**Mini digital servo for radio-controlled models**

**Who needs it**
- Builders of model cars, boats and small aircraft need a mini servo that holds a steering or control-surface load without stripping.
- Pulses from the receiver set its output angle.

**Performance at 6 V**
- Stall torque 0.39 N m; sustained torque 0.13 N m.
- Speed 545 deg/s (0.11 s per 60 deg).
- Steady pushrod load 1.8 kg, about 7 mm from the output axis.
- Commanded travel at least 160 deg; driving against the end of travel at stall does no damage.
- Free play at the horn no more than 1 deg.

**Fits into**
- A cut-out of 36.5 x 16.5 mm.
- Four standard rubber grommets on 43 x 7.6 mm, in 4.2 mm seats entered from the end through 2.5 mm openings.
- No more than 22 mm below the mounting face, and 20 mm above it with horn and screw.
- Output: 25-tooth servo spline, 4.9 mm over the teeth, M2.5 screw. A horn for 1.3 mm pushrod wire is included.
- Receiver: 4.8 to 6 V, pulses of 1 to 2 ms every 20 ms, 250 mm three-core lead with the standard plug at 2.54 mm pitch.

**Use**
- Dry outdoor use with dust and vibration, 0 to 50 °C. No immersion.
- Steady load for long spells, stall only in bursts of about 2 s.
- A tug on the lead must not reach the soldered joints.
- Mass no more than 35 g without the lead.
- Gears and motor can be changed with small screwdrivers and a soldering iron.

**Volume and maker**
- 30,000 a year.
- We make small moulded parts and precision gears. Our finest gear hob is module 0.3, and our moulds hold the axis of a seat only within a 0.11 mm zone.

The designer's answer:

**1. Loads that size everything**

A pushrod 7.25 mm from the axis sees 0.39 / 0.00725 = 54 N at stall and 18 N at the sustained torque. That side load acts above the case, so it tips the output shaft and bends the mounting tabs. Strength is set by stall, wear and heat by the sustained load.

**2. Motor**

I choose a brushed coreless motor, 12 mm across and 15 mm long: 18,000 rpm at 6 V, 3.6 N mm and 1.38 A at stall. I estimate that an iron-cored motor of this size and speed gives less than half the torque. It stands upright at one end; lying down, it would need a right-angle first stage.

The stall torque asks for a ratio of about 173. With four meshes at 90% each (66%) and 5% lost in the drive electronics, 3.6 x 173 x 0.66 x 0.95 = 390 N mm.

A winding for 15,700 rpm would turn the output at 544 deg/s, 1 too few even before gear drag. This one has an eighth fewer turns of the same wire, which keeps the stall torque and raises speed, stall current and stall heat by 15%.

**3. Four gear stages in a 15.8 mm case**

The last mesh carries 390 / 6.4 = 61 N, so it gets module 0.4 and a 2.8 mm face. Its 32-tooth wheel is 13.3 mm across and clears the walls by 0.2 mm; a 33rd tooth would leave 0.02 mm. With 11:32 there, a three-stage train would need 7.7:1 twice, or 8:62 at module 0.3: a 19 mm wheel, wider than the case. So there are four stages: 8:36, 10:34, 9:35 and 11:32.

Tooth bending in the last mesh is about 61 / (2.8 x 0.4 x 0.35) = 156 MPa, beyond plain nylon. The output gear, third wheel and idler pinions are steel. The first two wheels and the motor pinion, which carry less, are brass.

**4. Two pins, one of them over the motor**

The first three stages each have 44 teeth at module 0.3, so all have 6.6 mm centres. The gears can then stack on two pins: first and third on the centre pin, second on an end pin directly above the motor. That pin is seated in a hood over the motor pinion, open toward the first wheel. The second wheel is hat-shaped to pass over the hood.

At stall the third gear's two meshes push the centre pin with 61 + 29 = 90 N. Halfway along its free 8.5 mm that makes at most 90 x 8.5 / 4 = 190 N mm, or 600 MPa on 1.48 mm diameter, so the pins are hardened steel.

**5. Output shaft**

Two 5 x 9 x 3 mm shielded ball bearings stand 11.8 mm apart between centres. The upper one takes 54 x 18.5 / 11.8 = 85 N from the pushrod and up to 35 N from the gear: 120 N against a static rating of 169 N. Plain bores in the case would wear and add free play.

The shaft slides into both bearings and has 0.15 mm of end float between them. At the spline root, with the M2.5 thread inside, torsion is 26 MPa. The spline is finer than module 0.3, so the shaft, wheel, spline and stop lug are one metal moulding.

**6. Reading the output angle**

A 270 deg potentiometer hangs under the deck on the output axis, so the control loop reads the output itself and not the motor. An acetal coupler is pressed on its shaft and slides in a D socket in the output gear. The 0.3 mm of end room keeps horn thrust off the sensor, and a sprung tongue and heel take out lost motion.

**7. Case, tabs and stops**

A two-part case would bury either the gears or the board. Three parts give a middle case whose deck is reached from both sides, plus two covers. All are PA6-GF30 with walls of about 1 mm and stepped joints against dust.

- The tabs are on the top cover, with the upper bearing. They are 1.9 mm thick. A sideways 54 N acts 16.2 mm above the mounting face and puts 54 x 16.2 / (2 x 7.6) = 58 N on each grommet, or about 45 MPa at the tab root.
- The lug meets 2 mm ribs in the cover at 96 deg each way, 6 deg past the commanded travel. Contact is 390 / 5.5 = 71 N on 1.6 x 1.5 mm, or 30 MPa.

**8. Board and lead**

The 19 x 13 mm board lies under the potentiometer, pressed against ledges by a foam pad. After 2 s of overload its firmware, still to be written, must hold the motor to 0.46 A, a third of stall current and so 0.13 N m. Heat in the 4.35 ohm winding is then 0.46² x 4.35 = 0.9 W, against 8.3 W at stall. It must also cut the drive off above 3 A; a full-speed reversal draws at most 2 x 1.38 = 2.8 A.

The lead leaves through a slit elastomer strain relief, which the closing case squeezes shut. Five inner wires, 20 mm long and folded, let the board lift out.

**Making the pieces at 30,000 a year**

- **Case parts, horn, coupler, strain relief:** injection moulded. The case screw bores are formed by core pins meeting half way.
- **Output gear:** metal injection moulded, drilled and tapped, hardened, journals ground.
- **Wheels and motor pinion:** turned and hobbed.
- **Idler pinions:** turned, hobbed, bores broached, case-hardened. Their turned-down teeth bite into the wheels like a knurl.
- **Label and foam pad:** die cut.
- **Board:** etched and populated.
- **Bought:** motor, potentiometer, bearings, pins, screws, lead with plug.

**Assembly**

1. Press the pinions on the motor and into the wheels, the coupler on the potentiometer, and the bearings into deck and cover.
2. Fit the motor from below and drive its two screws from above. Screw in the potentiometer, set to its middle.
3. Slide the first gear under the hood and push in both pins.
4. Add the second gear, the output gear (flat to flat over the coupler) and the third gear. Grease them and fit the top cover.
5. Solder the wires and lead, seat the board, and slip the strain relief over the lead into its notch.
6. Fit the bottom cover and four long screws, then the label, horn and horn screw.

For service the horn comes off first, and the same four screws then release both covers. The second, third and output gears lift off; the first gear is held under the hood until the centre pin is drawn with pliers. The motor drops out once its two screws and two wires are undone.

**Check against the brief**

- **Stall torque 0.39 N m:** 0.39 calculated, no margin; to be tested.
- **Sustained 0.13 N m and 1.8 kg:** 18 N at 7.25 mm calculated; heating to be tested.
- **Stall bursts of 2 s:** not shown. 8.3 x 2 = 17 J heats the 0.7 g rotor by up to about 60 K, on top of the steady load's heat; the motor maker must confirm that the winding bears it, or the motor must change.
- **Speed 545 deg/s:** 18,000 x 6 / 173.1 = 624 calculated, of which gear drag may take 79, or 13%; the drag is to be tested.
- **Travel 160 deg:** met by gears, stops and sensor, 180 deg; the firmware must command it.
- **Stall against the stops:** open. The ribs see 30 MPa of the roughly 100 that moist PA6-GF30 bears, but the third wheel's flanks are overloaded (below); repeated hits to be tested.
- **Free play 1 deg:** missed at the tolerance limits. The teeth give 0.6 deg and pins and journals bring it to an estimated 1.0. Seats at opposite ends of their zones open the last mesh by 0.11 mm, which adds 0.7, or the third mesh, which adds 0.3. The second and third pinions must be hobbed in graded tooth thicknesses, matched to each case's measured seats, and leave less backlash than now, since matching alone only brings the play back to 1.0; the grades have to be worked out and the play measured at the horn, and spares must follow them.
- **Cut-out:** met; the body is 36 x 15.8 mm, the opening 36.5 x 16.5 mm. The strain relief sticks out 3.3 mm and goes in first, on a tilt.
- **Grommets, spline, M2.5 screw, horn holes:** met; 4.2 mm seats on 43 x 7.6 mm with 2.5 mm openings, 25 teeth 4.9 mm across, M2.5 x 6, and 1.4 mm holes for 1.3 mm wire.
- **Depth and height:** met, 19.6 of 22 mm below the mounting face and 16.6 of 20 mm above it to the screw head.
- **Supply, pulses, lead:** supply met, as 4.8 V leaves the 3.3 V regulator 1.5 V; plug met at 2.54 mm pitch, lead specified at 250 mm; pulse response to be tested with the firmware.
- **Mass 35 g:** estimated at 28 to 30 g; to be weighed.
- **Dust, vibration, temperature, tug on the lead:** to be tested. The joints are stepped, not sealed.
- **Service:** missed for the first gear, whose pin needs pliers; met for the other gears and the motor. A loose pin would add free play, so I ask the buyer: may small pliers join the tools?

Weak spots still open:

- Two seats at opposite ends of their zones can close a mesh by 0.11 mm, more than its backlash allows, so every gearbox is turned over by hand once the top cover is on. All four meshes need more than that between tips and roots, now 0.075 to 0.1 mm, and the first two wheels 0.08 mm of backlash, now 0.045.
- Estimated flank pressure on the third wheel is 1,370 MPa at stall and 790 MPa sustained, so the wheels are wearing parts. Tempered 42CrMo4 endures about 750 MPa: the third wheel's teeth must be hardened, and the wheels' life worked out.
- Nothing but gear friction and motor drag holds the output without power.

The model below still has one size each of second and third pinion. Its release waits for their grades, for the motor and gear points above, and for the buyer's word on the pliers, since a no would alter the case moulds.

design.py (build123d, millimetres) builds the pieces and their assembly, and ends with product, the parts list, where each made piece names the folder of its shop programs. Its other words: bodies: what moves as one, the first standing still; joins: how the copies of a body hold; joints: a tree, each at 0 in the pose drawn; stops: copies that meet at the end of a range; couples: gears, screws, belts and cables; cables: drawn only; order: each copy with the way it comes from, and how far; show: about six seconds of the product at work; yearly: how many are made in a year; spec: the ratings, loads, sizes and flows of such a product; drives: what moves each axis; tools: tool points with their payload; tolerances: datums, sizes and fits that matter, by piece. Part 1 of 2:

FILE: design.py
"""Mini digital RC servo: three-part case, four-stage metal spur train, 25-tooth output, disc horn."""
from math import acos, cos, pi, radians, sin, tan

from build123d import *


# ---- Case. Its three parts share one origin, the middle of the base. ----
LENGTH, WIDTH, CORNER_R = 36, 15.8, 1  # at the tabs' underside, where the case is widest
DRAFT = 0.6
WALL, FLOOR, RIB = 1.0, 1.1, 0.9
LOW_SEAM_Z, HIGH_SEAM_Z, SEAM_BREAK = 1.8, 16.6, 0.15
LIP_T, LIP_H, LIP_PLAY, LIP_LEAD_IN = 0.8, 1.0, 0.1, 0.25  # stepped joints
END_X, END_Z, CHEEK_X, CHEEK_Z, CHEEK_STEP, CHEEK_R = 16.6, 25.3, 9.3, 28.3, 0.6, 0.55
ROOF_Z, ROOF_X, ROOF_W, ROOF_R, NOSE_ANGLE = 29, 14.2, 13.4, 0.2, 27
PLINTH_Z, PLINTH_L = 29.5, 8.4  # the raised frame round the label
TAB_Z, TAB_T, TAB_SPAN, TAB_W, TAB_R, ROOT_R = 19.6, 1.9, 49, 14.8, 0.8, 0.3
MOUNT_X, MOUNT_Y, MOUNT_D, MOUNT_SLOT = 43, 7.6, 4.2, 2.5  # hole pattern for servo grommets
LABEL_X, LABEL_L, LABEL_W, LABEL_R, LABEL_T, LABEL_MARGIN = -7.3, 7.2, 11.8, 0.5, 0.15, 0.15
SCREW_X, SCREW_Y, POST_R = 16, 5.9, 1.75
NOTCH_H, NOTCH_R, BASE_R = 0.9, 1.7, 0.5

# ---- Gear train: 36/8 x 34/10 x 35/9 x 32/11 = 173 to 1 ----
PRESSURE_ANGLE, SHIFT, BACKLASH = 20, 0.4, 0.1  # pinions +SHIFT, wheels -SHIFT; backlash in modules, off the wheels
FAST_BACKLASH = 0.15
SEAT_POSITION = 0.11  # the zone for the axis of each moulded seat of a pin, a bearing or the motor
PUSH_BAND, PRESS_BAND = (-0.035, 0.035), (-0.02, 0.07)  # limits on moulded diameters: push fits, and the bearings' seats
TOPPING = 0.1  # in modules, off the pinions' diameter: it leaves their tips a land
FINE_M, COARSE_M = 0.3, 0.4
MOTOR_TEETH, FIRST_WHEEL_TEETH = 8, 36
FIRST_PINION_TEETH, SECOND_WHEEL_TEETH = 10, 34
SECOND_PINION_TEETH, THIRD_WHEEL_TEETH = 9, 35
THIRD_PINION_TEETH, OUTPUT_TEETH = 11, 32  # the coarse stage
OUTPUT_X = 6.5
CENTRE_X = OUTPUT_X - COARSE_M * (THIRD_PINION_TEETH + OUTPUT_TEETH) / 2
MOTOR_X = CENTRE_X - FINE_M * (MOTOR_TEETH + FIRST_WHEEL_TEETH) / 2  # three stages share this distance: the end pin stands over the motor
FIRST_FACE, SECOND_FACE, THIRD_FACE, OUTPUT_FACE = 1.0, 1.4, 2.0, 2.8
MOTOR_PINION_L, KNURL_PITCH, KNURL_BITE = 1.5, 0.3, 0.08
SMALL_BORE, LARGE_BORE, BITE = 3.0, 4.5, 0.04  # a pinion's turned-down teeth bite into its wheel like a knurl
STEEL_BITE = 0.03  # less in the steel wheel, which would close its pinion's bore on the pin
CENTRE_BORE, END_BORE, PIN_PLAY = 1.5, 1.2, 0.02  # on e7 pins, which stay free once the wheels are pressed on; the bores are sized by a round broach, being too fine for the shop's reamers and hones
CENTRE_PIN_D, END_PIN_D = CENTRE_BORE - PIN_PLAY, END_BORE - PIN_PLAY  # the pins are pushed into blind holes, and shut in by the cover
CENTRE_LAND_D, END_LAND_D, LAND_H = 2.4, 2.1, 0.2  # thrust lands on the bosses, inside the pinions' root circles
HAT_D, HAT_BORE, HAT_T = 7.2, 5.7, 1.0
EDGE, LEAD_IN = 0.1, 0.3

# ---- Heights in the gearbox ----
DECK_UNDER_Z, DECK_Z, DOME_Z = HIGH_SEAM_Z - FLOOR, 18.8, 18.4
FIRST_Z, SECOND_Z, THIRD_Z, TRAIN_TOP_Z = DECK_Z + LAND_H, 20.35, 22.1, 27.3
HOOD_ROOM_Z, HOOD_Z, HOOD_D, HOOD_CAP_D, HOOD_ROOM_D = 20.4, 22.5, 5.4, 3.4, 3.6
CENTRE_PIN_Z, END_PIN_Z, PIN_TOP_Z, PIN_BOSS_D = 17.5, 21, 28.7, 3.3
END_FLOAT, GEAR_ROOM = 0.15, 0.25
OUTPUT_WHEEL_Z = 22.2
THIRD_WHEEL_Z = TRAIN_TOP_Z - THIRD_FACE

# ---- Output shaft and bearings ----
BEARING_BORE, BEARING_D, BEARING_W = 5, 9, 3  # MR95ZZ: 169 N static, against 120 N on the upper one at stall
INNER_RING_D, OUTER_RING_BORE, SEAT_BOSS_D, LOW_LIP_D, HIGH_LIP_D = 6.2, 7.8, 11, 7, 8.1
SEAT_GRIP = 0.06  # the outer rings are pressed in, and bear all round
LOW_BEARING_Z, HIGH_BEARING_Z, TURRET_Z = DECK_Z - BEARING_W, 27.6, 31.4
JOURNAL_D, COLLAR_D = 4.99, 5.6  # the shaft slides into both bearings, so that no press force passes through their balls
SPLINE_TEETH, SPLINE_D, SPLINE_ROOT_D, SPLINE_L = 25, 4.9, 4.4, 2.8  # 25T servo spline, 5 mm class
SPLINE_LAND, SPLINE_GRIP, SHAFT_TOP_Z = 0.2, 0.05, 33.7  # the nylon horn is a tight push fit
THREAD_D, THREAD_PITCH, THREAD_DEPTH, TAP_DRILL, TAP_DRILL_DEPTH = 2.5, 0.45, 6, 2.05, 7
KEY_D, KEY_FLAT, KEY_DEPTH = 3.5, 1.25, 5.8  # D socket in the shaft: the coupler enters one way only
TRAVEL, OVERTRAVEL = 90, 6  # commanded each way, and from there on to the hard stop
LUG_R, LUG_H, LUG_ANGLE, STOP_RIB_T = 6.3, 1.8, 24, 2

# ---- Horn ----
HORN_D, HORN_T, HORN_TOP_Z, HORN_EDGE_R, HORN_ANGLE = 20.8, 2.4, 35.8, 0.25, 21.6
HORN_ROW_R, HORN_PITCH, HORN_HOLE_D = 7.25, 3.5, 1.4
WELL_D, WELL_DEPTH, RING_D, GROOVE_D, GROOVE_DEPTH = 5.6, 1.3, 7.2, 9, 0.7
HUB_D, HORN_SCREW_HOLE = 7.6, 2.7
HORN_Z = SHAFT_TOP_Z - SPLINE_L

# ---- Screws ----
HORN_SCREW_L, HORN_HEAD_D, HORN_HEAD_H, HORN_SCREW_ANGLE = 6, 5.0, 1.7, 50
TAPPER_D, TAPPER_PITCH, TAPPER_HEAD_D, TAPPER_HEAD_H = 1.7, 0.64, 3.0, 0.9
CASE_SCREW_L, SENSOR_SCREW_L, PILOT_D, CLEAR_D, PILOT_SPARE = 20, 4, 1.45, 1.9, 0.8

# ---- Motor, potentiometer and board ----
MOTOR_D, MOTOR_L, MOTOR_SHAFT_D, MOTOR_PLAY = 12, 15, 1, 0.1  # 1215 coreless can
MOTOR_BOSS_D, MOTOR_BOSS_H, MOTOR_FACE_T = 4, 0.8, 2.5  # the boss is a push fit in the deck, and centres the pinion
MOTOR_TAG_X, MOTOR_TAG_Y, MOTOR_TAG = 2.5, 3.6, (1.2, 0.2, 0.7)
MOTOR_SCREW_D, MOTOR_SCREW_PITCH, MOTOR_SCREW_L, MOTOR_HEAD_D, MOTOR_HEAD_H = 1.6, 0.35, 3, 3.2, 1.3  # ISO 7045 M1.6 x 3
MOTOR_SCREW_Y, MOTOR_CLEAR_D, MOTOR_THREAD_DEPTH = 4.5, 1.8, 2.2
MOTOR_Z, MOTOR_PINION_Z = 17, FIRST_Z - 0.3
POT_W, POT_H, POT_PILOT_D, POT_PILOT_H, POT_LUG_T, POT_LUG_R = 9.5, 3.8, 6.98, 0.8, 0.5, 6.7
POT_SHAFT_D, POT_SHAFT_L, POT_FLAT, POT_HUB_D, POT_TAG_PITCH, POT_TAG = 1.5, 2.8, 0.4, 3, 2.5, (1.3, 0.9, 0.3)
POT_SEAT_Z = LOW_BEARING_Z - WALL
POT_Z = POT_SEAT_Z - POT_H
# The coupler is pressed on the potentiometer and slides in the shaft, so that thrust goes to the ball bearings alone.
# Its tongue springs against the socket's flat, and its heel against the round opposite: the sensor has no lost motion.
COUPLER_L, COUPLER_PLAY, COUPLER_GRIP = KEY_DEPTH - 2 * END_FLOAT, 0.1, 0.05  # the play leaves room to swell, by the press fit and by heat
TONGUE_L, TONGUE_SLIT, TONGUE_ROOM, TONGUE_PRESS, RIDGE_R, RIDGE_L, HEEL_ANGLE = 2.6, 0.8, 0.04, 0.04, 0.3, 2.3, 60
BOARD_X, BOARD_L, BOARD_W, BOARD_T, BOARD_Z, BOARD_NOTCH, BOARD_R = 7, 19, 13, 0.8, 4.7, 2.6, 0.6
LEDGE_XS, LEDGE_Y, BOARD_STOP_Y, BOARD_STOP_Z = (1.0, 10.5), 5.6, 4.4, 4.2
MOTOR_PAD_X, LEAD_PAD_X, LEAD_PAD_PITCH, POT_PAD_X = -0.8, 11.8, 2.0, 15
PAD_X, PAD_L, PAD_W, PAD_R, PAD_T = 6.2, 4, 9, 1, 5  # between the bridge and the shunt

# ---- Lead ----
CORE_D, MOTOR_WIRE_D, POT_WIRE_D = 1.1, 0.8, 0.7
GAP_W, GAP_H = 5, 2.6  # notch for the strain relief
RELIEF_W, RELIEF_H, RELIEF_FLANGE, RELIEF_TAIL = 6.6, 3.1, 1.0, 2.2
RELIEF_SLIT = RELIEF_H - GAP_H  # it opens to take the lead edgewise; the case squeezes it shut, and so grips the lead
LEAD_Z = LOW_SEAM_Z + GAP_H / 2
PLUG_AT, PLUG_L, PLUG_W, PLUG_H, PLUG_PITCH = (68, 3.4), 14, 7.9, 2.6, 2.54  # JR-type servo plug

BASE = (Align.CENTER, Align.CENTER, Align.MIN)
SLOPE = tan(radians(DRAFT))
CORNERS = [(sx * SCREW_X, sy * SCREW_Y) for sx in (-1, 1) for sy in (-1, 1)]


def up(z):
    return Plane.XY.offset(z)


def down(z):
    return Plane(origin=(0, 0, z), x_dir=(1, 0, 0), z_dir=(0, 0, -1))


def inset_at(z):
    """How far the draft draws the case in at height z."""
    return abs(z - TAB_Z) * SLOPE


def case_outline(inset, radius=CORNER_R):
    with BuildSketch() as outline:
        RectangleRounded(LENGTH - 2 * inset, WIDTH - 2 * inset, radius)
    return outline.sketch


def corner_pads(radius):
    """Four pads that reach from outside the case to a round about each screw."""
    with BuildSketch() as pads:
        with Locations(*[(x + (radius if x > 0 else -radius), y + (radius if y > 0 else -radius)) for x, y in CORNERS]):
            RectangleRounded(4 * radius, 4 * radius, radius)
    return pads.sketch


def lip_outline(inset, draw_in):
    """A locating lip inside a wall, broken at the screw posts."""
    with BuildSketch() as lip:
        add(case_outline(inset))
        add(case_outline(inset + draw_in), mode=Mode.SUBTRACT)
        add(corner_pads(POST_R + 0.15), mode=Mode.SUBTRACT)
    return lip.sketch


def polar(r, angle):
    return r * cos(angle), r * sin(angle)


def tip_d(module, teeth, shift):
    return module * (teeth + 2 + 2 * shift - (TOPPING if shift > 0 else 0))


def gear_outline(module, teeth, shift, backlash=BACKLASH):
    """Involute spur teeth, the first one on +x."""
    pitch_r = module * teeth / 2
    base_r, tip_r = pitch_r * cos(radians(PRESSURE_ANGLE)), tip_d(module, teeth, shift) / 2
    root_r = pitch_r + (shift - 1.25) * module
    thickness = module * (pi / 2 + 2 * shift * tan(radians(PRESSURE_ANGLE)) - (backlash if shift < 0 else 0))

    def involute(r):
        return tan(acos(min(base_r / r, 1))) - acos(min(base_r / r, 1))

    def half(r):
        return thickness / 2 / pitch_r + involute(pitch_r) - involute(r)

    foot_r = max(base_r, root_r)
    flank = (foot_r, (foot_r + tip_r) / 2, tip_r)
    with BuildSketch() as outline:
        with BuildLine():
            for k in range(teeth):
                a, step = 2 * pi * k / teeth, 2 * pi / teeth
                for side in (-1, 1):
                    ThreePointArc(*[polar(r, a + side * half(r)) for r in flank])
                    if root_r < foot_r:
                        Line(polar(root_r, a + side * half(foot_r)), polar(foot_r, a + side * half(foot_r)))
                ThreePointArc(polar(tip_r, a - half(tip_r)), polar(tip_r, a), polar(tip_r, a + half(tip_r)))
                ThreePointArc(polar(root_r, a + half(foot_r)), polar(root_r, a + step / 2), polar(root_r, a + step - half(foot_r)))
        make_face()
    return outline.sketch


def spline_points(grip=0, turn=0):
    """Corners of the straight-sided 25T serration; SPLINE_LAND is the share of a pitch that tips and roots take."""
    step = 2 * pi / SPLINE_TEETH
    corners = [(SPLINE_D, -SPLINE_LAND / 2), (SPLINE_D, SPLINE_LAND / 2), (SPLINE_ROOT_D, 0.5 - SPLINE_LAND / 2), (SPLINE_ROOT_D, 0.5 + SPLINE_LAND / 2)]
    return [polar((d - grip) / 2, radians(turn) + (k + share) * step) for k in range(SPLINE_TEETH) for d, share in corners]


def knurl_outline(d):
    """A straight knurl, raised on a shaft of diameter d."""
    with BuildSketch() as outline:
        Circle((d + KNURL_BITE) / 2)
        with PolarLocations((d + KNURL_BITE) / 2, round(pi * d / KNURL_PITCH)):
            RegularPolygon(KNURL_PITCH / 3, 4, mode=Mode.SUBTRACT)
    return outline.sketch


def bearing_seat():
    """The room for a bearing, with its mouth at z = 0 and its floor above."""
    seat_r = (BEARING_D - SEAT_GRIP) / 2
    with BuildPart() as seat:
        Cylinder(seat_r, BEARING_W, align=BASE)
        Cone(seat_r + 2 * EDGE, seat_r, LEAD_IN, align=BASE)
    return seat.part


def half_section(*points):
    """A turned section from (radius, height) corners."""
    with BuildSketch(Plane.XZ) as section:
        Polygon(*points, align=None)
    return section.sketch


def side_view(*points):
    """A side view, symmetric about x = 0, from its corners at +x, listed upward."""
    with BuildSketch(Plane.XZ) as view:
        Polygon(*points, *[(-x, z) for x, z in reversed(points)], align=None)
    return view.sketch


def cheek_view(drop, step=0):
    """All that lies under the sloping shoulders, lowered by drop; their top lies lower again by step."""
    return side_view((LENGTH, 0), (LENGTH, END_Z - drop), (END_X, END_Z - drop), (CHEEK_X, CHEEK_Z - step - drop))


def under_cheeks(drop):
    """The same across the case, with the step at the motor's end."""
    with BuildPart() as body:
        extrude(cheek_view(drop), WIDTH, both=True)
        split(bisect_by=Plane.YZ.offset(drop - CHEEK_X))
        extrude(cheek_view(drop, CHEEK_STEP), WIDTH, both=True)
    return body.part


def shoulders(step=0):
    """The cover above its tabs, without the gear housing."""
    with BuildPart() as body:
        extrude(up(TAB_Z) * case_outline(0), ROOF_Z - TAB_Z, taper=DRAFT)
        extrude(cheek_view(0, step), WIDTH, both=True, mode=Mode.INTERSECT)
        fillet([e for e in body.edges() if e.bounding_box().min.Z > END_Z - 0.1 and (abs(e.center().Y) > 1 or abs(e.center().X) > END_X + 0.5)], CHEEK_R)
    return body.part


def roof_view(drop):
    """The raised gear housing, with a steep nose at each end, drawn in by drop."""
    foot = ROOF_X + (ROOF_Z - END_Z + 1) * tan(radians(NOSE_ANGLE))
    return side_view((foot - drop, END_Z - 1 - drop / 4), (ROOF_X - drop * 2 / 3, ROOF_Z - drop))


COVER_INSET = inset_at(HIGH_SEAM_Z) + WALL - 0.08  # inside of the top cover at its rim
CASE_INSET = inset_at(LOW_SEAM_Z) + WALL  # inside of the middle case at its rim
END_WALL_X = LENGTH / 2 - CASE_INSET + WALL / 2
PIN_SEAT_Z = TRAIN_TOP_Z + END_FLOAT  # mouth of the pins' seats in the cover
MOTOR_SCREWS = [(MOTOR_X, side * MOTOR_SCREW_Y) for side in (-1, 1)]


def make_top_cover():
    with BuildPart() as room:
        extrude(up(HIGH_SEAM_Z) * case_outline(COVER_INSET), ROOF_Z - HIGH_SEAM_Z, taper=DRAFT)
        add(under_cheeks(FLOOR), mode=Mode.INTERSECT)
        with BuildPart():
            with BuildSketch(up(END_Z - 2)):
                Rectangle(LENGTH, ROOF_W - 2 * FLOOR)
            extrude(amount=ROOF_Z - END_Z + 2, taper=DRAFT)
            extrude(roof_view(FLOOR), WIDTH, both=True, mode=Mode.INTERSECT)
        # screw posts, bearing boss and pin bosses
        extrude(up(HIGH_SEAM_Z) * corner_pads(POST_R), ROOF_Z - HIGH_SEAM_Z, taper=-DRAFT, mode=Mode.SUBTRACT)
        with Locations((OUTPUT_X, 0, HIGH_BEARING_Z)):
            Cylinder(ROOF_W / 2 - RIB, BEARING_W, align=BASE, mode=Mode.SUBTRACT)
        with Locations((CENTRE_X, 0, PIN_SEAT_Z), (MOTOR_X, 0, PIN_SEAT_Z + LAND_H)):
            Cylinder(PIN_BOSS_D / 2, FLOOR, align=BASE, mode=Mode.SUBTRACT)
        with Locations((MOTOR_X, 0, PIN_SEAT_Z)):
            Cylinder(END_LAND_D / 2, LAND_H, align=BASE, mode=Mode.SUBTRACT)
        # two stop ribs, tied to roof and walls; the lug meets their radial faces flat
        with BuildSketch(up(THIRD_WHEEL_Z)) as ribs:
            with Locations(Pos(OUTPUT_X, 0) * Rot(0, 0, TRAVEL + OVERTRAVEL + LUG_ANGLE / 2) * Pos(BEARING_D / 2 + 2 * EDGE, 0)):
                RectangleRounded(WIDTH / 4, STOP_RIB_T, EDGE, align=Align.MIN)
            mirror(ribs.sketch_local, Plane.XZ)
        extrude(amount=ROOF_Z - THIRD_WHEEL_Z, mode=Mode.SUBTRACT)
    with BuildPart() as cover:
        add(shoulders())
        split(bisect_by=Plane.YZ.offset(-CHEEK_X))
        add(shoulders(CHEEK_STEP))
        extrude(down(TAB_Z) * case_outline(0), TAB_Z - HIGH_SEAM_Z, taper=DRAFT)
        chamfer(cover.edges().group_by(Axis.Z)[0], SEAM_BREAK)
        with BuildPart() as roof:
            with BuildSketch(up(END_Z - 1)):
                Rectangle(LENGTH, ROOF_W)
            extrude(amount=ROOF_Z - END_Z + 2, taper=DRAFT)
            extrude(roof_view(0), WIDTH, both=True, mode=Mode.INTERSECT)
            fillet([e for e in roof.edges() if e.center().Z > END_Z and abs(e.center().Y) > 1], ROOF_R)
        with BuildPart():  # the label's plinth, flush with the sides of the gear housing
            with BuildSketch(up(END_Z - 1)):
                Rectangle(LENGTH, ROOF_W)
            extrude(amount=PLINTH_Z - END_Z + 1, taper=DRAFT)
            with Locations((LABEL_X, 0, CHEEK_Z)):
                Box(PLINTH_L, WIDTH, PLINTH_Z - CHEEK_Z, align=BASE, mode=Mode.INTERSECT)
        with Locations((CENTRE_X, 0, ROOF_Z)):  # it runs on over the centre pin
            Cylinder(PIN_BOSS_D / 2, PLINTH_Z - ROOF_Z, align=BASE)
        with BuildSketch(up(TAB_Z)) as tabs:
            RectangleRounded(TAB_SPAN, TAB_W, TAB_R)
            with GridLocations(MOUNT_X, MOUNT_Y, 2, 2):
                Circle(MOUNT_D / 2, mode=Mode.SUBTRACT)
            with GridLocations(TAB_SPAN, MOUNT_Y, 2, 2):
                Rectangle(TAB_SPAN - MOUNT_X, MOUNT_SLOT, mode=Mode.SUBTRACT)
            fillet([v for v in tabs.vertices() if abs(abs(abs(v.Y) - MOUNT_Y / 2) - MOUNT_SLOT / 2) < 0.01], LEAD_IN)
        extrude(amount=TAB_T)
        with BuildSketch(Plane.XZ):  # a small round at the root of each tab
            for side in (-1, 1):
                with Locations((side * (LENGTH / 2 - inset_at(TAB_Z + TAB_T + ROOT_R)), TAB_Z + TAB_T)):
                    Rectangle(2 * ROOT_R, 2 * ROOT_R)
                    with Locations((side * ROOT_R, ROOT_R)):
                        Circle(ROOT_R, mode=Mode.SUBTRACT)
        extrude(amount=WIDTH / 2 - CORNER_R, both=True)
        # bearing turret under the horn
        with Locations((OUTPUT_X, 0, ROOF_Z)):
            Cone(SEAT_BOSS_D / 2 + 0.1, SEAT_BOSS_D / 2 - 0.05, TURRET_Z - ROOF_Z, align=BASE)
        fillet(cover.edges().group_by(Axis.Z)[-1], LEAD_IN)
        with BuildSketch(up(PLINTH_Z - LABEL_T)):
            with Locations((LABEL_X, 0)):
                RectangleRounded(LABEL_L + 2 * LABEL_MARGIN, LABEL_W + 2 * LABEL_MARGIN, LABEL_R + LABEL_MARGIN)
        extrude(amount=1, mode=Mode.SUBTRACT)
        add(room, mode=Mode.SUBTRACT)
        # bearing seat, pin seats and screw pilots
        with Locations((OUTPUT_X, 0, HIGH_BEARING_Z)):
            add(bearing_seat(), mode=Mode.SUBTRACT)
            Cylinder(HIGH_LIP_D / 2, TURRET_Z - HIGH_BEARING_Z, align=BASE, mode=Mode.SUBTRACT)
        for x, pin_d in ((CENTRE_X, CENTRE_PIN_D), (MOTOR_X, END_PIN_D)):
            with Locations((x, 0, PIN_SEAT_Z)):
                Cylinder(pin_d / 2, PIN_TOP_Z + EDGE - PIN_SEAT_Z, align=BASE, mode=Mode.SUBTRACT)
                Cone(pin_d / 2 + EDGE, pin_d / 2, 2 * EDGE, align=BASE, mode=Mode.SUBTRACT)
        with Locations(*[(x, y, HIGH_SEAM_Z) for x, y in CORNERS]):
            Cone(PILOT_D / 2 + 0.02, PILOT_D / 2 - 0.05, END_Z - FLOOR - HIGH_SEAM_Z, align=BASE, mode=Mode.SUBTRACT)
            Cone(CLEAR_D / 2, PILOT_D / 2, LEAD_IN, align=BASE, mode=Mode.SUBTRACT)
    return cover.part


def make_middle_case():
    height = HIGH_SEAM_Z - LOW_SEAM_Z
    with BuildPart() as room:
        extrude(up(LOW_SEAM_Z) * case_outline(CASE_INSET), DECK_UNDER_Z - LOW_SEAM_Z, taper=DRAFT)
        extrude(up(LOW_SEAM_Z) * corner_pads(POST_R), height, taper=-DRAFT, mode=Mode.SUBTRACT)
        # two ribs that keep the board off the motor
        with BuildPart(mode=Mode.SUBTRACT) as ribs:
            with BuildSketch(down(DECK_UNDER_Z)):
                with Locations(*[(BOARD_X - BOARD_L / 2, side * (BOARD_STOP_Y + WIDTH / 4)) for side in (-1, 1)]):
                    Rectangle(FLOOR, WIDTH / 2, align=(Align.MAX, Align.CENTER))
            extrude(amount=DECK_UNDER_Z - BOARD_STOP_Z, taper=DRAFT)
            chamfer(ribs.edges().group_by(Axis.Z)[0].filter_by(Axis.Y), LEAD_IN)
        # ledges for the board
        with BuildSketch(down(DECK_UNDER_Z)):
            with Locations(*[(x, side * (LEDGE_Y + 1)) for x in LEDGE_XS for side in (-1, 1)]):
                Rectangle(FLOOR, 2.2)
        extrude(amount=DECK_UNDER_Z - BOARD_Z - BOARD_T, taper=DRAFT, mode=Mode.SUBTRACT)
        # seat for the potentiometer, and the boss for its lug
        with Locations((OUTPUT_X, 0, POT_SEAT_Z)):
            Cylinder(SEAT_BOSS_D / 2, DECK_UNDER_Z - POT_SEAT_Z, align=BASE, mode=Mode.SUBTRACT)
        with BuildSketch(down(DECK_UNDER_Z)):
            with Locations((OUTPUT_X - POT_LUG_R, 0)):
                Circle(TAPPER_D)
        extrude(amount=DECK_UNDER_Z - POT_Z - POT_LUG_T, taper=DRAFT, mode=Mode.SUBTRACT)
    with BuildPart() as case:
        extrude(down(HIGH_SEAM_Z) * case_outline(inset_at(HIGH_SEAM_Z)), height, taper=DRAFT)
        # lip, motor dome, bearing boss and centre pin boss on the deck
        with BuildPart() as lip:
            extrude(up(HIGH_SEAM_Z) * lip_outline(COVER_INSET + LIP_PLAY, LIP_T), LIP_H)
            chamfer(lip.edges().group_by(Axis.Z)[-1].filter_by(lambda e: e.length > 4 * WALL), LIP_LEAD_IN)
        with BuildPart() as dome:
            with BuildSketch(up(HIGH_SEAM_Z)):
                with Locations((MOTOR_X, 0)):
                    SlotOverall(MOTOR_D + 2 * FLOOR, WIDTH - 2 * (COVER_INSET + LIP_PLAY))
            extrude(amount=DOME_Z - HIGH_SEAM_Z)
            fillet(dome.edges().group_by(Axis.Z)[-1], 2 * LEAD_IN)
        with BuildSketch(up(HIGH_SEAM_Z)):
            with Locations((OUTPUT_X, 0)):
                Circle(SEAT_BOSS_D / 2)
                Rectangle(OUTPUT_X - CENTRE_X, RIB, align=(Align.MAX, Align.CENTER))
            with Locations((CENTRE_X, 0)):
                Circle(PIN_BOSS_D / 2)
        extrude(amount=DECK_Z - HIGH_SEAM_Z)
        # hood over the motor pinion, open toward the first wheel; it seats the end pin
        with BuildPart():
            hood_h = HOOD_Z - LAND_H - DOME_Z
            with Locations((MOTOR_X, 0, DOME_Z)):
                Cone(HOOD_D / 2, HOOD_D / 2 - 0.05, hood_h, align=BASE)
            sweep_r = tip_d(FINE_M, FIRST_WHEEL_TEETH, -SHIFT) / 2 + GEAR_ROOM
            with Locations((CENTRE_X, 0, DOME_Z)):
                Cone(sweep_r, sweep_r + 0.05, hood_h, align=BASE, mode=Mode.SUBTRACT)
            with Locations((MOTOR_X, 0, HOOD_ROOM_Z)):
                Cylinder(HOOD_CAP_D / 2, HOOD_Z - LAND_H - HOOD_ROOM_Z, align=BASE)
        for x, land_d, top in ((CENTRE_X, CENTRE_LAND_D, FIRST_Z), (MOTOR_X, END_LAND_D, HOOD_Z)):
            with Locations((x, 0, top - LAND_H)):
                Cylinder(land_d / 2, LAND_H, align=BASE)
        add(room, mode=Mode.SUBTRACT)
        revolve(Pos(MOTOR_X, 0) * motor_room(), Axis((MOTOR_X, 0, 0), (0, 0, 1)), mode=Mode.SUBTRACT)
        with Locations(*[(x, y, DOME_Z) for x, y in MOTOR_SCREWS]):
            Hole(MOTOR_CLEAR_D / 2, DOME_Z - MOTOR_Z)
        with Locations((OUTPUT_X, 0, DECK_Z)):
            add(bearing_seat(), rotation=(180, 0, 0), mode=Mode.SUBTRACT)
            Hole(LOW_LIP_D / 2, DECK_Z - POT_SEAT_Z)
        for x, pin_d, top, floor in ((CENTRE_X, CENTRE_PIN_D, FIRST_Z, CENTRE_PIN_Z), (MOTOR_X, END_PIN_D, HOOD_Z, END_PIN_Z)):
            with Locations((x, 0, top)):
                CounterSinkHole(pin_d / 2, pin_d / 2 + EDGE, top - floor, 60)
        with Locations((OUTPUT_X - POT_LUG_R, 0, POT_Z + POT_LUG_T)):
            Cone(PILOT_D / 2 + 0.02, PILOT_D / 2 - 0.02, SENSOR_SCREW_L - POT_LUG_T + PILOT_SPARE, align=BASE, mode=Mode.SUBTRACT)
        # screw bores: two core pins meet half way
        with Locations(*[(x, y, LOW_SEAM_Z + height / 2) for x, y in CORNERS]):
            with Locations(Rot(0, 0, 0), Rot(180, 0, 0)):
                Cone(CLEAR_D / 2 - 0.04, CLEAR_D / 2 + 0.04, height / 2, align=BASE, mode=Mode.SUBTRACT)
        with Locations((END_WALL_X, 0, LOW_SEAM_Z)):
            Box(2 * WALL, GAP_W, GAP_H, align=BASE, mode=Mode.SUBTRACT)
    return case.part


def motor_room():
    """Half section of the pocket for the can, the seat for its boss, and the room for the pinion."""
    can_r, boss_r, room_r = (MOTOR_D + MOTOR_PLAY) / 2, MOTOR_BOSS_D / 2, HOOD_ROOM_D / 2
    return half_section((0, DECK_UNDER_Z), (can_r + LEAD_IN, DECK_UNDER_Z), (can_r, DECK_UNDER_Z + LEAD_IN), (can_r, MOTOR_Z), (boss_r + 2 * EDGE, MOTOR_Z),
                        (boss_r, MOTOR_Z + 2 * EDGE), (boss_r, MOTOR_Z + MOTOR_BOSS_H + EDGE), (room_r + 0.05, DOME_Z - EDGE), (room_r, HOOD_ROOM_Z), (0, HOOD_ROOM_Z))


def make_bottom_cover():
    with BuildPart() as cover:
        extrude(down(LOW_SEAM_Z) * case_outline(inset_at(LOW_SEAM_Z)), LOW_SEAM_Z, taper=DRAFT)
        fillet(cover.edges().group_by(Axis.Z)[0], BASE_R)
        chamfer(cover.edges().group_by(Axis.Z)[-1], SEAM_BREAK)
        extrude(corner_pads(NOTCH_R), NOTCH_H, mode=Mode.SUBTRACT)
        # tray, screw holes and the locating lip, which is broken at the lead and beside the motor
        with BuildSketch(up(FLOOR)):
            add(case_outline(CASE_INSET + LIP_PLAY + LIP_T))
            add(corner_pads(NOTCH_R + RIB), mode=Mode.SUBTRACT)
        extrude(amount=LOW_SEAM_Z, mode=Mode.SUBTRACT)
        with BuildPart() as lip:
            with BuildSketch(up(LOW_SEAM_Z)):
                add(lip_outline(CASE_INSET + LIP_PLAY, LIP_T))
                with Locations((END_WALL_X, 0)):
                    Rectangle(4 * WALL, 2 * SCREW_Y - POST_R, mode=Mode.SUBTRACT)
                with Locations((MOTOR_X, 0)):
                    Rectangle(MOTOR_D, WIDTH, mode=Mode.SUBTRACT)
            extrude(amount=LIP_H)
            chamfer(lip.edges().group_by(Axis.Z)[-1].filter_by(lambda e: e.length > 4 * WALL), LIP_LEAD_IN)
        with Locations(*[(x, y, LOW_SEAM_Z) for x, y in CORNERS]):
            Hole(CLEAR_D / 2)
    return cover.part


def make_horn():
    top = HORN_TOP_Z - HORN_Z
    under, hub_r, hole_r = top - HORN_T, HUB_D / 2, HORN_SCREW_HOLE / 2
    with BuildPart() as horn:
        revolve(half_section((hole_r, 0), (hub_r - 0.05, 0), (hub_r, under), (HORN_D / 2, under), (HORN_D / 2 - 0.03, top), (GROOVE_D / 2, top),
                             (GROOVE_D / 2 - 0.05, top - GROOVE_DEPTH), (RING_D / 2 + 0.05, top - GROOVE_DEPTH), (RING_D / 2, top),
                             (WELL_D / 2, top), (WELL_D / 2 - 0.05, top - WELL_DEPTH), (hole_r, top - WELL_DEPTH)), Axis.Z)
        circles = horn.edges().filter_by(GeomType.CIRCLE)
        fillet(circles.group_by(Axis.Z)[-1] + circles.filter_by(lambda e: abs(e.radius - GROOVE_D / 2 + 0.05) < 0.01 or abs(e.radius - RING_D / 2 - 0.05) < 0.01), HORN_EDGE_R)
        fillet(horn.edges().filter_by(GeomType.CIRCLE).filter_by(lambda e: abs(e.radius - hub_r) < 0.01 and e.center().Z < top - GROOVE_DEPTH - 0.1), 2 * HORN_EDGE_R)
        with BuildSketch():  # 25T socket
            Polygon(*spline_points(SPLINE_GRIP, -HORN_ANGLE), align=None)
        extrude(amount=SPLINE_L, mode=Mode.SUBTRACT)
        Cone(SPLINE_D / 2 + 0.15, SPLINE_ROOT_D / 2 - 0.1, LEAD_IN, align=BASE, mode=Mode.SUBTRACT)
        with BuildSketch(up(under)):
            with PolarLocations(HORN_ROW_R, 4):
                with GridLocations(0, HORN_PITCH, 1, 3):
                    Circle(HORN_HOLE_D / 2)
        extrude(amount=HORN_T, mode=Mode.SUBTRACT)
    return horn.part


def make_label():
    with BuildPart() as label:
        with BuildSketch():
            RectangleRounded(LABEL_L, LABEL_W, LABEL_R)
        extrude(amount=LABEL_T)
    return label.part


def pinion(module, teeth, length, bore, seat_d, seat_l, bite=BITE):
    """Teeth run the whole length; at z = 0 they are turned down to the seat for the wheel."""
    tip_r, seat_r = tip_d(module, teeth, SHIFT) / 2 + 0.01, (seat_d + bite) / 2
    with BuildPart() as gear:
        extrude(gear_outline(module, teeth, SHIFT), length)
        revolve(half_section((bore / 2, EDGE), (bore / 2 + EDGE, 0), (seat_r - EDGE, 0), (seat_r, EDGE), (seat_r, seat_l), (tip_r, seat_l), (tip_r, length - EDGE),
                             (tip_r - EDGE, length), (bore / 2 + EDGE, length), (bore / 2, length - EDGE)), Axis.Z, mode=Mode.INTERSECT)
    return gear.part


def flat_wheel(module, teeth, face, bore, backlash=BACKLASH):
    with BuildPart() as wheel:
        extrude(gear_outline(module, teeth, -SHIFT, backlash), face)
        with Locations((0, 0, face)):
            CounterSinkHole(bore / 2, bore / 2 + EDGE, counter_sink_angle=90)
    return wheel.part


def make_motor_pinion():
    with BuildPart() as gear:
        extrude(gear_outline(FINE_M, MOTOR_TEETH, SHIFT), MOTOR_PINION_L)
        with Locations(down(0)):
            CounterSinkHole(MOTOR_SHAFT_D / 2, MOTOR_SHAFT_D / 2 + EDGE, counter_sink_angle=90)
    return gear.part


def make_first_wheel():
    return flat_wheel(FINE_M, FIRST_WHEEL_TEETH, FIRST_FACE, SMALL_BORE, FAST_BACKLASH)


def make_first_pinion():
    return pinion(FINE_M, FIRST_PINION_TEETH, THIRD_Z - FIRST_Z, CENTRE_BORE, SMALL_BORE, FIRST_FACE)


def make_second_wheel():  # shaped like a hat, to pass over the hood
    crown = HOOD_Z - SECOND_Z + HAT_T
    with BuildPart() as wheel:
        extrude(gear_outline(FINE_M, SECOND_WHEEL_TEETH, -SHIFT, FAST_BACKLASH), SECOND_FACE)
        Cylinder(HAT_D / 2, crown, align=BASE)
        chamfer(wheel.edges().group_by(Axis.Z)[-1], 2 * EDGE)
        Cylinder(HAT_BORE / 2, crown - HAT_T, align=BASE, mode=Mode.SUBTRACT)
        with Locations((0, 0, crown)):
            CounterSinkHole(SMALL_BORE / 2, SMALL_BORE / 2 + EDGE, counter_sink_angle=90)
    return wheel.part


def make_second_pinion():
    return pinion(FINE_M, SECOND_PINION_TEETH, TRAIN_TOP_Z - HOOD_Z, END_BORE, SMALL_BORE, HAT_T)


def make_third_wheel():
    return flat_wheel(FINE_M, THIRD_WHEEL_TEETH, THIRD_FACE, LARGE_BORE, FAST_BACKLASH)


def make_third_pinion():
    return pinion(COARSE_M, THIRD_PINION_TEETH, TRAIN_TOP_Z - THIRD_Z, CENTRE_BORE, LARGE_BORE, THIRD_FACE, STEEL_BITE)


SHAFT_L = SHAFT_TOP_Z - LOW_BEARING_Z
WHEEL_AT, SHOULDER_AT = OUTPUT_WHEEL_Z - LOW_BEARING_Z, HIGH_BEARING_Z - END_FLOAT - LOW_BEARING_Z
JOURNAL_END = HIGH_BEARING_Z + BEARING_W - LOW_BEARING_Z


def d_outline(d, flat):
    """A round with one flat, toward +y."""
    with BuildSketch() as outline:
        Circle(d / 2)
        with Locations((0, flat)):
            Rectangle(d, d, align=(Align.CENTER, Align.MIN), mode=Mode.SUBTRACT)
    return outline.sketch


def moulded_output_gear(stock=0):
    """Shaft, wheel, stop lug, spline and sensor socket in one metal moulding, with stock on the two journals."""
    journal_r, collar_r, spline_r = JOURNAL_D / 2 + stock, COLLAR_D / 2, SPLINE_D / 2
    wheel_top, spline_at = WHEEL_AT + OUTPUT_FACE, SHAFT_L - SPLINE_L
    with BuildPart() as gear:
        revolve(half_section((0, 0), (journal_r - LEAD_IN / 2, 0), (journal_r, LEAD_IN), (journal_r, BEARING_W), (collar_r, BEARING_W),
                             (collar_r + 0.04, WHEEL_AT), (collar_r + 0.04, wheel_top), (collar_r, SHOULDER_AT), (journal_r, SHOULDER_AT),
                             (journal_r, JOURNAL_END), (spline_r + 0.01, spline_at), (0, spline_at)), Axis.Z)
        with BuildPart():
            with BuildSketch(up(spline_at)):
                Polygon(*spline_points(), align=None)
            extrude(amount=SPLINE_L)
            revolve(half_section((0, spline_at), (spline_r + 0.01, spline_at), (spline_r + 0.01, SHAFT_L - LEAD_IN), (spline_r - LEAD_IN, SHAFT_L), (0, SHAFT_L)),
                    Axis.Z, mode=Mode.INTERSECT)
        extrude(up(WHEEL_AT) * gear_outline(COARSE_M, OUTPUT_TEETH, -SHIFT), OUTPUT_FACE)
        # the stop lug stands over teeth that never come into mesh
        with BuildSketch(up(wheel_top)):
            Polygon((0, 0), *[polar(2 * LUG_R, side * radians(LUG_ANGLE / 2)) for side in (-1, 1)], align=None)
            Circle(LUG_R, mode=Mode.INTERSECT)
        extrude(amount=LUG_H)
        # socket for the coupler; the shaft is cored out behind it
        extrude(d_outline(KEY_D, KEY_FLAT), KEY_DEPTH, taper=DRAFT / 2, mode=Mode.SUBTRACT)
        Cone(KEY_D / 2 + 2 * EDGE, KEY_FLAT - EDGE, 3 * LEAD_IN, align=BASE, mode=Mode.SUBTRACT)
        with Locations((0, 0, KEY_DEPTH)):
            Cone(TAP_DRILL / 2, TAP_DRILL / 2 - 0.05, SHAFT_L - TAP_DRILL_DEPTH - KEY_DEPTH, align=BASE, mode=Mode.SUBTRACT)
    return gear.part


def make_output_gear():  # moulded in steel, since the shop's hobs can't cut a spline this fine
    with BuildPart() as gear:
        add(moulded_output_gear())
        with Locations((0, 0, SHAFT_L)):  # M2.5 for the horn screw
            CounterSinkHole(THREAD_D / 2, THREAD_D / 2 + EDGE, THREAD_DEPTH, 90)
            Hole(TAP_DRILL / 2, TAP_DRILL_DEPTH + 1)
    return gear.part


def make_coupler():
    ridge_z, hole_flat = COUPLER_L - 2 * RIDGE_R, POT_FLAT - COUPLER_GRIP / 2
    socket_flat, socket_r = (size - ridge_z * tan(radians(DRAFT / 2)) for size in (KEY_FLAT, KEY_D / 2))
    with BuildPart() as coupler:
        extrude(d_outline(KEY_D - COUPLER_PLAY, KEY_FLAT - TONGUE_ROOM), COUPLER_L, taper=DRAFT / 2)
        chamfer(coupler.edges().group_by(Axis.Z)[-1], 2 * EDGE)
        extrude(d_outline(POT_SHAFT_D - COUPLER_GRIP, hole_flat), COUPLER_L, mode=Mode.SUBTRACT)
        Cone(POT_SHAFT_D / 2 + EDGE, hole_flat - EDGE, 2 * LEAD_IN, align=BASE, mode=Mode.SUBTRACT)
        # a slit frees the tongue; the ridge at its tip is drawn as far into the socket's flat as it springs
        with Locations((0, hole_flat, COUPLER_L)):
            Box(KEY_D, TONGUE_SLIT, TONGUE_L, align=(Align.CENTER, Align.MAX, Align.MAX), mode=Mode.SUBTRACT)
        with Locations((0, socket_flat + TONGUE_PRESS - RIDGE_R, ridge_z)):
            Cylinder(RIDGE_R, RIDGE_L, rotation=(0, 90, 0))
        # the heel, a bead on the other prong, is drawn as far into the socket's round
        with BuildSketch(Plane.XZ.rotated((0, 0, -90 - HEEL_ANGLE / 2))):
            with Locations((socket_r + TONGUE_PRESS - RIDGE_R, ridge_z)):
                Circle(RIDGE_R)
        revolve(axis=Axis.Z, revolution_arc=HEEL_ANGLE)
    return coupler.part


RELIEF_INNER, RELIEF_OUTER = WALL / 2 + 0.1 + RELIEF_FLANGE, WALL / 2 + 0.1 + RELIEF_FLANGE + RELIEF_TAIL


def lead_way():
    """The way for the flat lead, and the slit with a flared mouth through which it slips in from the side."""
    with BuildSketch() as way:
        SlotOverall(3 * CORE_D, CORE_D)
        Rectangle(RELIEF_W / 2, RELIEF_SLIT, align=(Align.MAX, Align.CENTER))
        Polygon((-GAP_W / 2, 0), (-RELIEF_W / 2, CORE_D / 2 + EDGE), (-RELIEF_W / 2, -CORE_D / 2 - EDGE), align=None)
    return way.sketch


def make_strain_relief():
    groove, side, neck = WALL / 2 + 0.1, RELIEF_W / 2, GAP_W / 2
    half = [(-RELIEF_INNER, side), (-groove, side), (-groove, neck), (groove, neck), (groove, side), (RELIEF_INNER, side), (RELIEF_OUTER, neck)]
    with BuildPart() as relief:
        with BuildSketch():
            Polygon(*[(x, -y) for x, y in half], *reversed(half), align=None)
        extrude(amount=RELIEF_H / 2, both=True)
        extrude(Plane.YZ * lead_way(), RELIEF_OUTER, both=True, mode=Mode.SUBTRACT)
    return relief.part


def make_pad():  # drawn at its free thickness
    with BuildPart() as pad:
        with BuildSketch():
            RectangleRounded(PAD_L, PAD_W, PAD_R)
        extrude(amount=PAD_T)
    return pad.part


def board_outline():
    with BuildSketch() as outline:
        Rectangle(BOARD_L, BOARD_W)
        with Locations((BOARD_L / 2, -BOARD_W / 2), (BOARD_L / 2, BOARD_W / 2)):
            Rectangle(2 * BOARD_NOTCH, 2 * BOARD_NOTCH, mode=Mode.SUBTRACT)
        fillet(outline.vertices(), BOARD_R)
    return outline.sketch


def make_board():
    with BuildPart() as board:
        extrude(board_outline(), BOARD_T)
    return board.part


def make_motor():
    with BuildPart() as motor:
        with Locations((0, 0, -MOTOR_L)):
            Cylinder(MOTOR_D / 2, MOTOR_L, align=BASE)
        fillet(motor.edges().group_by(Axis.Z)[-1], LEAD_IN)
        Cylinder(MOTOR_BOSS_D / 2, MOTOR_BOSS_H, align=BASE)
        chamfer(motor.edges().group_by(Axis.Z)[-1], EDGE)
        with Locations(*[(MOTOR_TAG_X, y, -MOTOR_L - MOTOR_TAG[2]) for y in (-MOTOR_TAG_Y, MOTOR_TAG_Y)]):
            Box(*MOTOR_TAG, align=BASE)
        with Locations((0, 0, MOTOR_BOSS_H)):
            Hole(MOTOR_SHAFT_D / 2 + 0.02, MOTOR_L + MOTOR_BOSS_H - WALL / 2)
        with Locations((0, 0, WALL - MOTOR_L)):
            Cylinder(MOTOR_D / 2 - 0.7, MOTOR_L - MOTOR_FACE_T - WALL, align=BASE, mode=Mode.SUBTRACT)
        with Locations((0, -MOTOR_SCREW_Y), (0, MOTOR_SCREW_Y)):
            Hole(MOTOR_SCREW_D / 2, MOTOR_THREAD_DEPTH)
    return motor.part


def make_rotor():
    foot = WALL / 2 + END_FLOAT - MOTOR_L
    with BuildPart() as rotor:
        with Locations((0, 0, foot)):
            Cylinder(MOTOR_SHAFT_D / 2, MOTOR_PINION_Z - MOTOR_Z - foot, align=BASE)
        with Locations((0, 0, WALL + EDGE - MOTOR_L)):
            Cylinder(MOTOR_D / 2 - 0.9, MOTOR_L - MOTOR_FACE_T - WALL - 2 * EDGE, align=BASE)
        extrude(up(MOTOR_PINION_Z - MOTOR_Z) * knurl_outline(MOTOR_SHAFT_D), MOTOR_PINION_L)
    return rotor.part


def make_potentiometer():
    with BuildPart() as pot:
        with BuildSketch():
            RectangleRounded(POT_W, POT_W, 1)
        extrude(amount=POT_H)
        Cylinder(POT_PILOT_D / 2, POT_H + POT_PILOT_H, align=BASE)
        chamfer(pot.edges().group_by(Axis.Z)[-1], LEAD_IN)
        with BuildSketch():
            SlotCenterToCenter(2 * POT_LUG_R, 2 * TAPPER_D)
            split(bisect_by=Plane.YZ, keep=Keep.BOTTOM)
            with Locations((-POT_LUG_R, 0)):
                Circle(CLEAR_D / 2, mode=Mode.SUBTRACT)
        extrude(amount=POT_LUG_T)
        with Locations(((POT_W + POT_TAG[0]) / 2, 0, POT_LUG_T)):
            with GridLocations(0, POT_TAG_PITCH, 1, 3):
                Box(*POT_TAG)
        with Locations((0, 0, POT_H + POT_PILOT_H)):
            Hole(POT_HUB_D / 2 + 0.02, POT_H)
    return pot.part


def make_sensor_shaft():
    shoulder = LOW_BEARING_Z - POT_Z
    with BuildPart() as shaft:
        with Locations((0, 0, POT_PILOT_H + 0.05)):
            Cylinder(POT_HUB_D / 2, shoulder - POT_PILOT_H - 0.05, align=BASE)
        extrude(up(shoulder) * d_outline(POT_SHAFT_D, POT_FLAT), POT_SHAFT_L)
        chamfer(shaft.edges().group_by(Axis.Z)[-1], 2 * EDGE)
    return shaft.part


def ring(bore, outside):
    with BuildPart() as part:
        Cylinder(outside / 2, BEARING_W, align=BASE)
        Hole(bore / 2)
        chamfer(part.edges().filter_by(GeomType.CIRCLE), EDGE)
    return part.part


def make_inner_ring():
    return ring(BEARING_BORE, INNER_RING_D)


def make_outer_ring():
    return ring(OUTER_RING_BORE, BEARING_D)


def pin(d, length):
    with BuildPart() as part:
        Cylinder(d / 2, length, align=BASE)
        chamfer(part.edges().filter_by(GeomType.CIRCLE), d / 10)
    return part.part


def make_centre_pin():
    return pin(CENTRE_PIN_D, PIN_TOP_Z - CENTRE_PIN_Z)


def make_end_pin():
    return pin(END_PIN_D, PIN_TOP_Z - END_PIN_Z)


def cross_head_screw(d, length, head_d, head_h):
    with BuildPart() as screw:
        with BuildSketch(Plane.XZ):
            with BuildLine():
                Polyline((head_d / 2, 0.6 * head_h), (head_d / 2, 0), (d / 2, 0), (d / 2, 0.15 * d - length), (0.35 * d, -length), (0, -length), (0, head_h))
                TangentArc((0, head_h), (head_d / 2, 0.6 * head_h), tangent=(1, 0))
            make_face()
        revolve(axis=Axis.Z)
        with BuildPart(mode=Mode.SUBTRACT):
            with Locations(Rot(0, 0, 0), Rot(0, 0, 90)):
                Box(head_d, 0.14 * head_d, head_h, align=BASE)
            with Locations((0, 0, 0.1 * head_h)):
                Cone(0.08 * head_d, 0.36 * head_d, 0.9 * head_h, align=BASE, mode=Mode.INTERSECT)
                Cone(0.06 * head_d, 0.17 * head_d, 0.9 * head_h, align=BASE)
    return screw.part


def make_horn_screw():
    return cross_head_screw(THREAD_D, HORN_SCREW_L, HORN_HEAD_D, HORN_HEAD_H)


def make_case_screw():
    return cross_head_screw(TAPPER_D, CASE_SCREW_L, TAPPER_HEAD_D, TAPPER_HEAD_H)


def make_sensor_screw():
    return cross_head_screw(TAPPER_D, SENSOR_SCREW_L, TAPPER_HEAD_D, TAPPER_HEAD_H)


def make_motor_screw():
    return cross_head_screw(MOTOR_SCREW_D, MOTOR_SCREW_L, MOTOR_HEAD_D, MOTOR_HEAD_H)


def make_plug():
    """Three sockets for 0.64 mm square pins at 2.54 mm; two bevelled edges key it in the receiver."""
    with BuildPart() as plug:
        Box(PLUG_L, PLUG_W, PLUG_H, align=(Align.MIN, Align.CENTER, Align.MIN))
        chamfer(plug.edges().filter_by(Axis.X).group_by(Axis.Z)[0], 0.6)
        with GridLocations(0, PLUG_PITCH, 1, 3):
            with Locations((PLUG_L, 0, PLUG_H / 2)):
                Box(PLUG_L, 0.9, 0.9, mode=Mode.SUBTRACT)
            with Locations((0, 0, PLUG_H / 2)):
                Box(3, 1.8, 1.8, mode=Mode.SUBTRACT)
            with Locations((0.6 * PLUG_L, 0, PLUG_H)):
                Box(3, 1.5, 0.8, mode=Mode.SUBTRACT)
    return plug.part

if __name__ == "__main__":
    inner_ring, outer_ring, case_screw, motor_screw = make_inner_ring(), make_outer_ring(), make_case_screw(), make_motor_screw()
    assembly = Compound(children=[
        Location() * make_middle_case(),  # Middle case-1
        Location() * make_top_cover(),  # Top cover-1
        Location() * make_bottom_cover(),  # Bottom cover-1
        Location((LABEL_X, 0, PLINTH_Z - LABEL_T)) * make_label(),  # Label-1
        *[Location((x, y, NOTCH_H), (180, 0, 0)) * case_screw for x, y in CORNERS],  # Case screw
        Location((MOTOR_X, 0, MOTOR_Z)) * make_motor(),  # Motor-1
        Location((MOTOR_X, 0, MOTOR_Z)) * make_rotor(),  # Motor rotor-1
        *[Location((x, y, DOME_Z)) * motor_screw for x, y in MOTOR_SCREWS],  # Motor screw
        Location((MOTOR_X, 0, MOTOR_PINION_Z), (0, 0, 180 / MOTOR_TEETH)) * make_motor_pinion(),  # Motor pinion-1
        Location((CENTRE_X, 0, CENTRE_PIN_Z)) * make_centre_pin(),  # Centre pin-1
        Location((MOTOR_X, 0, END_PIN_Z)) * make_end_pin(),  # End pin-1
        Location((CENTRE_X, 0, FIRST_Z)) * make_first_wheel(),  # First wheel-1
        Location((CENTRE_X, 0, FIRST_Z), (0, 0, 180 / FIRST_PINION_TEETH)) * make_first_pinion(),  # First pinion-1
        Location((MOTOR_X, 0, SECOND_Z)) * make_second_wheel(),  # Second wheel-1
        Location((MOTOR_X, 0, HOOD_Z), (0, 0, 180 / SECOND_PINION_TEETH)) * make_second_pinion(),  # Second pinion-1
        Location((CENTRE_X, 0, TRAIN_TOP_Z), (0, 180, 0)) * make_third_wheel(),  # Third wheel-1
        Location((CENTRE_X, 0, TRAIN_TOP_Z), (0, 180, 0)) * make_third_pinion(),  # Third pinion-1
        Location((OUTPUT_X, 0, LOW_BEARING_Z)) * make_output_gear(),  # Output gear-1
        *[Location((OUTPUT_X, 0, z)) * inner_ring for z in (LOW_BEARING_Z, HIGH_BEARING_Z)],  # Bearing inner ring
        *[Location((OUTPUT_X, 0, z)) * outer_ring for z in (LOW_BEARING_Z, HIGH_BEARING_Z)],  # Bearing outer ring
        Location((OUTPUT_X, 0, HORN_Z), (0, 0, HORN_ANGLE)) * make_horn(),  # Horn-1
        Location((OUTPUT_X, 0, HORN_TOP_Z - WELL_DEPTH), (0, 0, HORN_SCREW_ANGLE)) * make_horn_screw(),  # Horn screw-1
        Location((OUTPUT_X, 0, LOW_BEARING_Z)) * make_coupler(),  # Coupler-1
        Location((OUTPUT_X, 0, POT_Z)) * make_potentiometer(),  # Potentiometer-1
        Location((OUTPUT_X, 0, POT_Z)) * make_sensor_shaft(),  # Potentiometer shaft-1
        Location((OUTPUT_X - POT_LUG_R, 0, POT_Z), (180, 0, 0)) * make_sensor_screw(),  # Sensor screw-1
        Location((BOARD_X, 0, BOARD_Z)) * make_board(),  # Board-1
        Location((PAD_X, 0, (FLOOR + BOARD_Z - PAD_T) / 2)) * make_pad(),  # Foam pad-1
        Location((END_WALL_X, 0, LEAD_Z)) * make_strain_relief(),  # Strain relief-1
        Location(PLUG_AT) * make_plug(),  # Plug-1
    ])


def cable(d, finish, *points):
    return {"d": d, "finish": finish, "through": [["case", list(at), list(way)] for at, way in points]}


def lead_core(side, finish):
    """One core of the flat lead, from its hole in the board to the plug. The 250 mm lead is drawn short"""
    def twisted(x, y, z, angle, way):
        return (x, y + side * CORE_D * cos(radians(angle)), z - side * CORE_D * sin(radians(angle))), way
    return cable(CORE_D, finish,
                 ((LEAD_PAD_X, side * LEAD_PAD_PITCH, BOARD_Z), (0.6, -0.15 * side, -0.8)),
                 twisted(END_WALL_X - RELIEF_INNER, 0, LEAD_Z, 0, (1, 0, 0)),
                 twisted(END_WALL_X + RELIEF_OUTER, 0, LEAD_Z, 0, (1, 0, 0)),
                 twisted(28, 0.9, 2.9, 70, (1, 0.12, 0)),
                 twisted(49, 2.5, 2.7, 75, (1, 0.07, 0)),
                 ((PLUG_AT[0] + 1.5, PLUG_AT[1] + side * PLUG_PITCH, PLUG_H / 2), (1, 0, 0)))


def motor_wire(side, finish):
    y, z = side * MOTOR_TAG_Y, (FLOOR + MOTOR_Z - MOTOR_L) / 2
    return cable(MOTOR_WIRE_D, finish, ((MOTOR_X + MOTOR_TAG_X + MOTOR_TAG[0] / 2, y, z), (1, 0, 0)), ((MOTOR_PAD_X - BOARD_Z + z, y, z), (1, 0, 0)), ((MOTOR_PAD_X, y, BOARD_Z), (0, 0, 1)))


def sensor_wire(side, finish):
    x, y, z = OUTPUT_X + POT_W / 2 + POT_TAG[0], side * POT_TAG_PITCH, POT_Z + POT_LUG_T
    return cable(POT_WIRE_D, finish, ((x, y, z), (1, 0, 0)), ((POT_PAD_X, y, z - POT_PAD_X + x), (0, 0, -1)), ((POT_PAD_X, y, BOARD_Z + BOARD_T), (0, 0, -1)))


def thread(d, pitch, length):
    return [{"male": True, "d": d, "pitch": pitch, "from": [0, 0, 0], "to": [0, 0, -length]}]


def hinge(name, moves, x, z, **more):
    return {"name": name, "type": "hinge", "on": "case", "moves": moves, "at": [x, 0, z], "axis": [0, 0, 1], **more}


def made(folder, material, finish, **more):
    return {"folder": folder, "material": material, "finish": finish, **more}


def seat_limits(x, z, d, band=PUSH_BAND):
    return {"at": [x, 0, z], "d": d, "size": list(band), "position": SEAT_POSITION}


def gear_seats(centre_z, end_z, bearing_z):
    """The three seats in deck or cover that set the gears' centres."""
    return [seat_limits(CENTRE_X, centre_z, CENTRE_PIN_D), seat_limits(MOTOR_X, end_z, END_PIN_D), seat_limits(OUTPUT_X, bearing_z, BEARING_D - SEAT_GRIP, PRESS_BAND)]


CASE_PLASTIC, CASE_BLACK = "PA6-GF30", "#38393c plastic"
BRASS, PINION_STEEL, GEAR_STEEL = "brass C360", "case-hardening steel 16MnCr5", "alloy steel 42CrMo4"
MOTOR = "brushed coreless DC motor 1215, 12 x 15, NdFeB magnet, 6 V, 18000 rpm, stall 3.6 mN m at 1.38 A, knurled shaft"
POTENTIOMETER = "servo potentiometer 9.5 mm, 5k linear, 270 deg, D shaft 1.5, with lug"
BEARING = "ball bearing MR95ZZ 5 x 9 x 3"
STALL_NM, RATED_NM, SPEED, VOLTS, STALL_AMPS = 0.39, 0.13, 545, 6, 1.38
MOTOR_STALL = 3.6  # N mm
MOTOR_THREADS = [{"male": False, "d": MOTOR_SCREW_D, "pitch": MOTOR_SCREW_PITCH, "from": [0, y, 0], "to": [0, y, -MOTOR_THREAD_DEPTH]} for _, y in MOTOR_SCREWS]
PUSHROD_AT = [OUTPUT_X + HORN_ROW_R * cos(radians(HORN_ANGLE)), HORN_ROW_R * sin(radians(HORN_ANGLE)), HORN_TOP_Z]
FROM_ABOVE, FROM_BELOW = {"from": [0, 0, 1], "travel": 30}, {"from": [0, 0, -1], "travel": 30}

product = {
    "name": "Mini digital RC servo",
    "yearly": 30000,
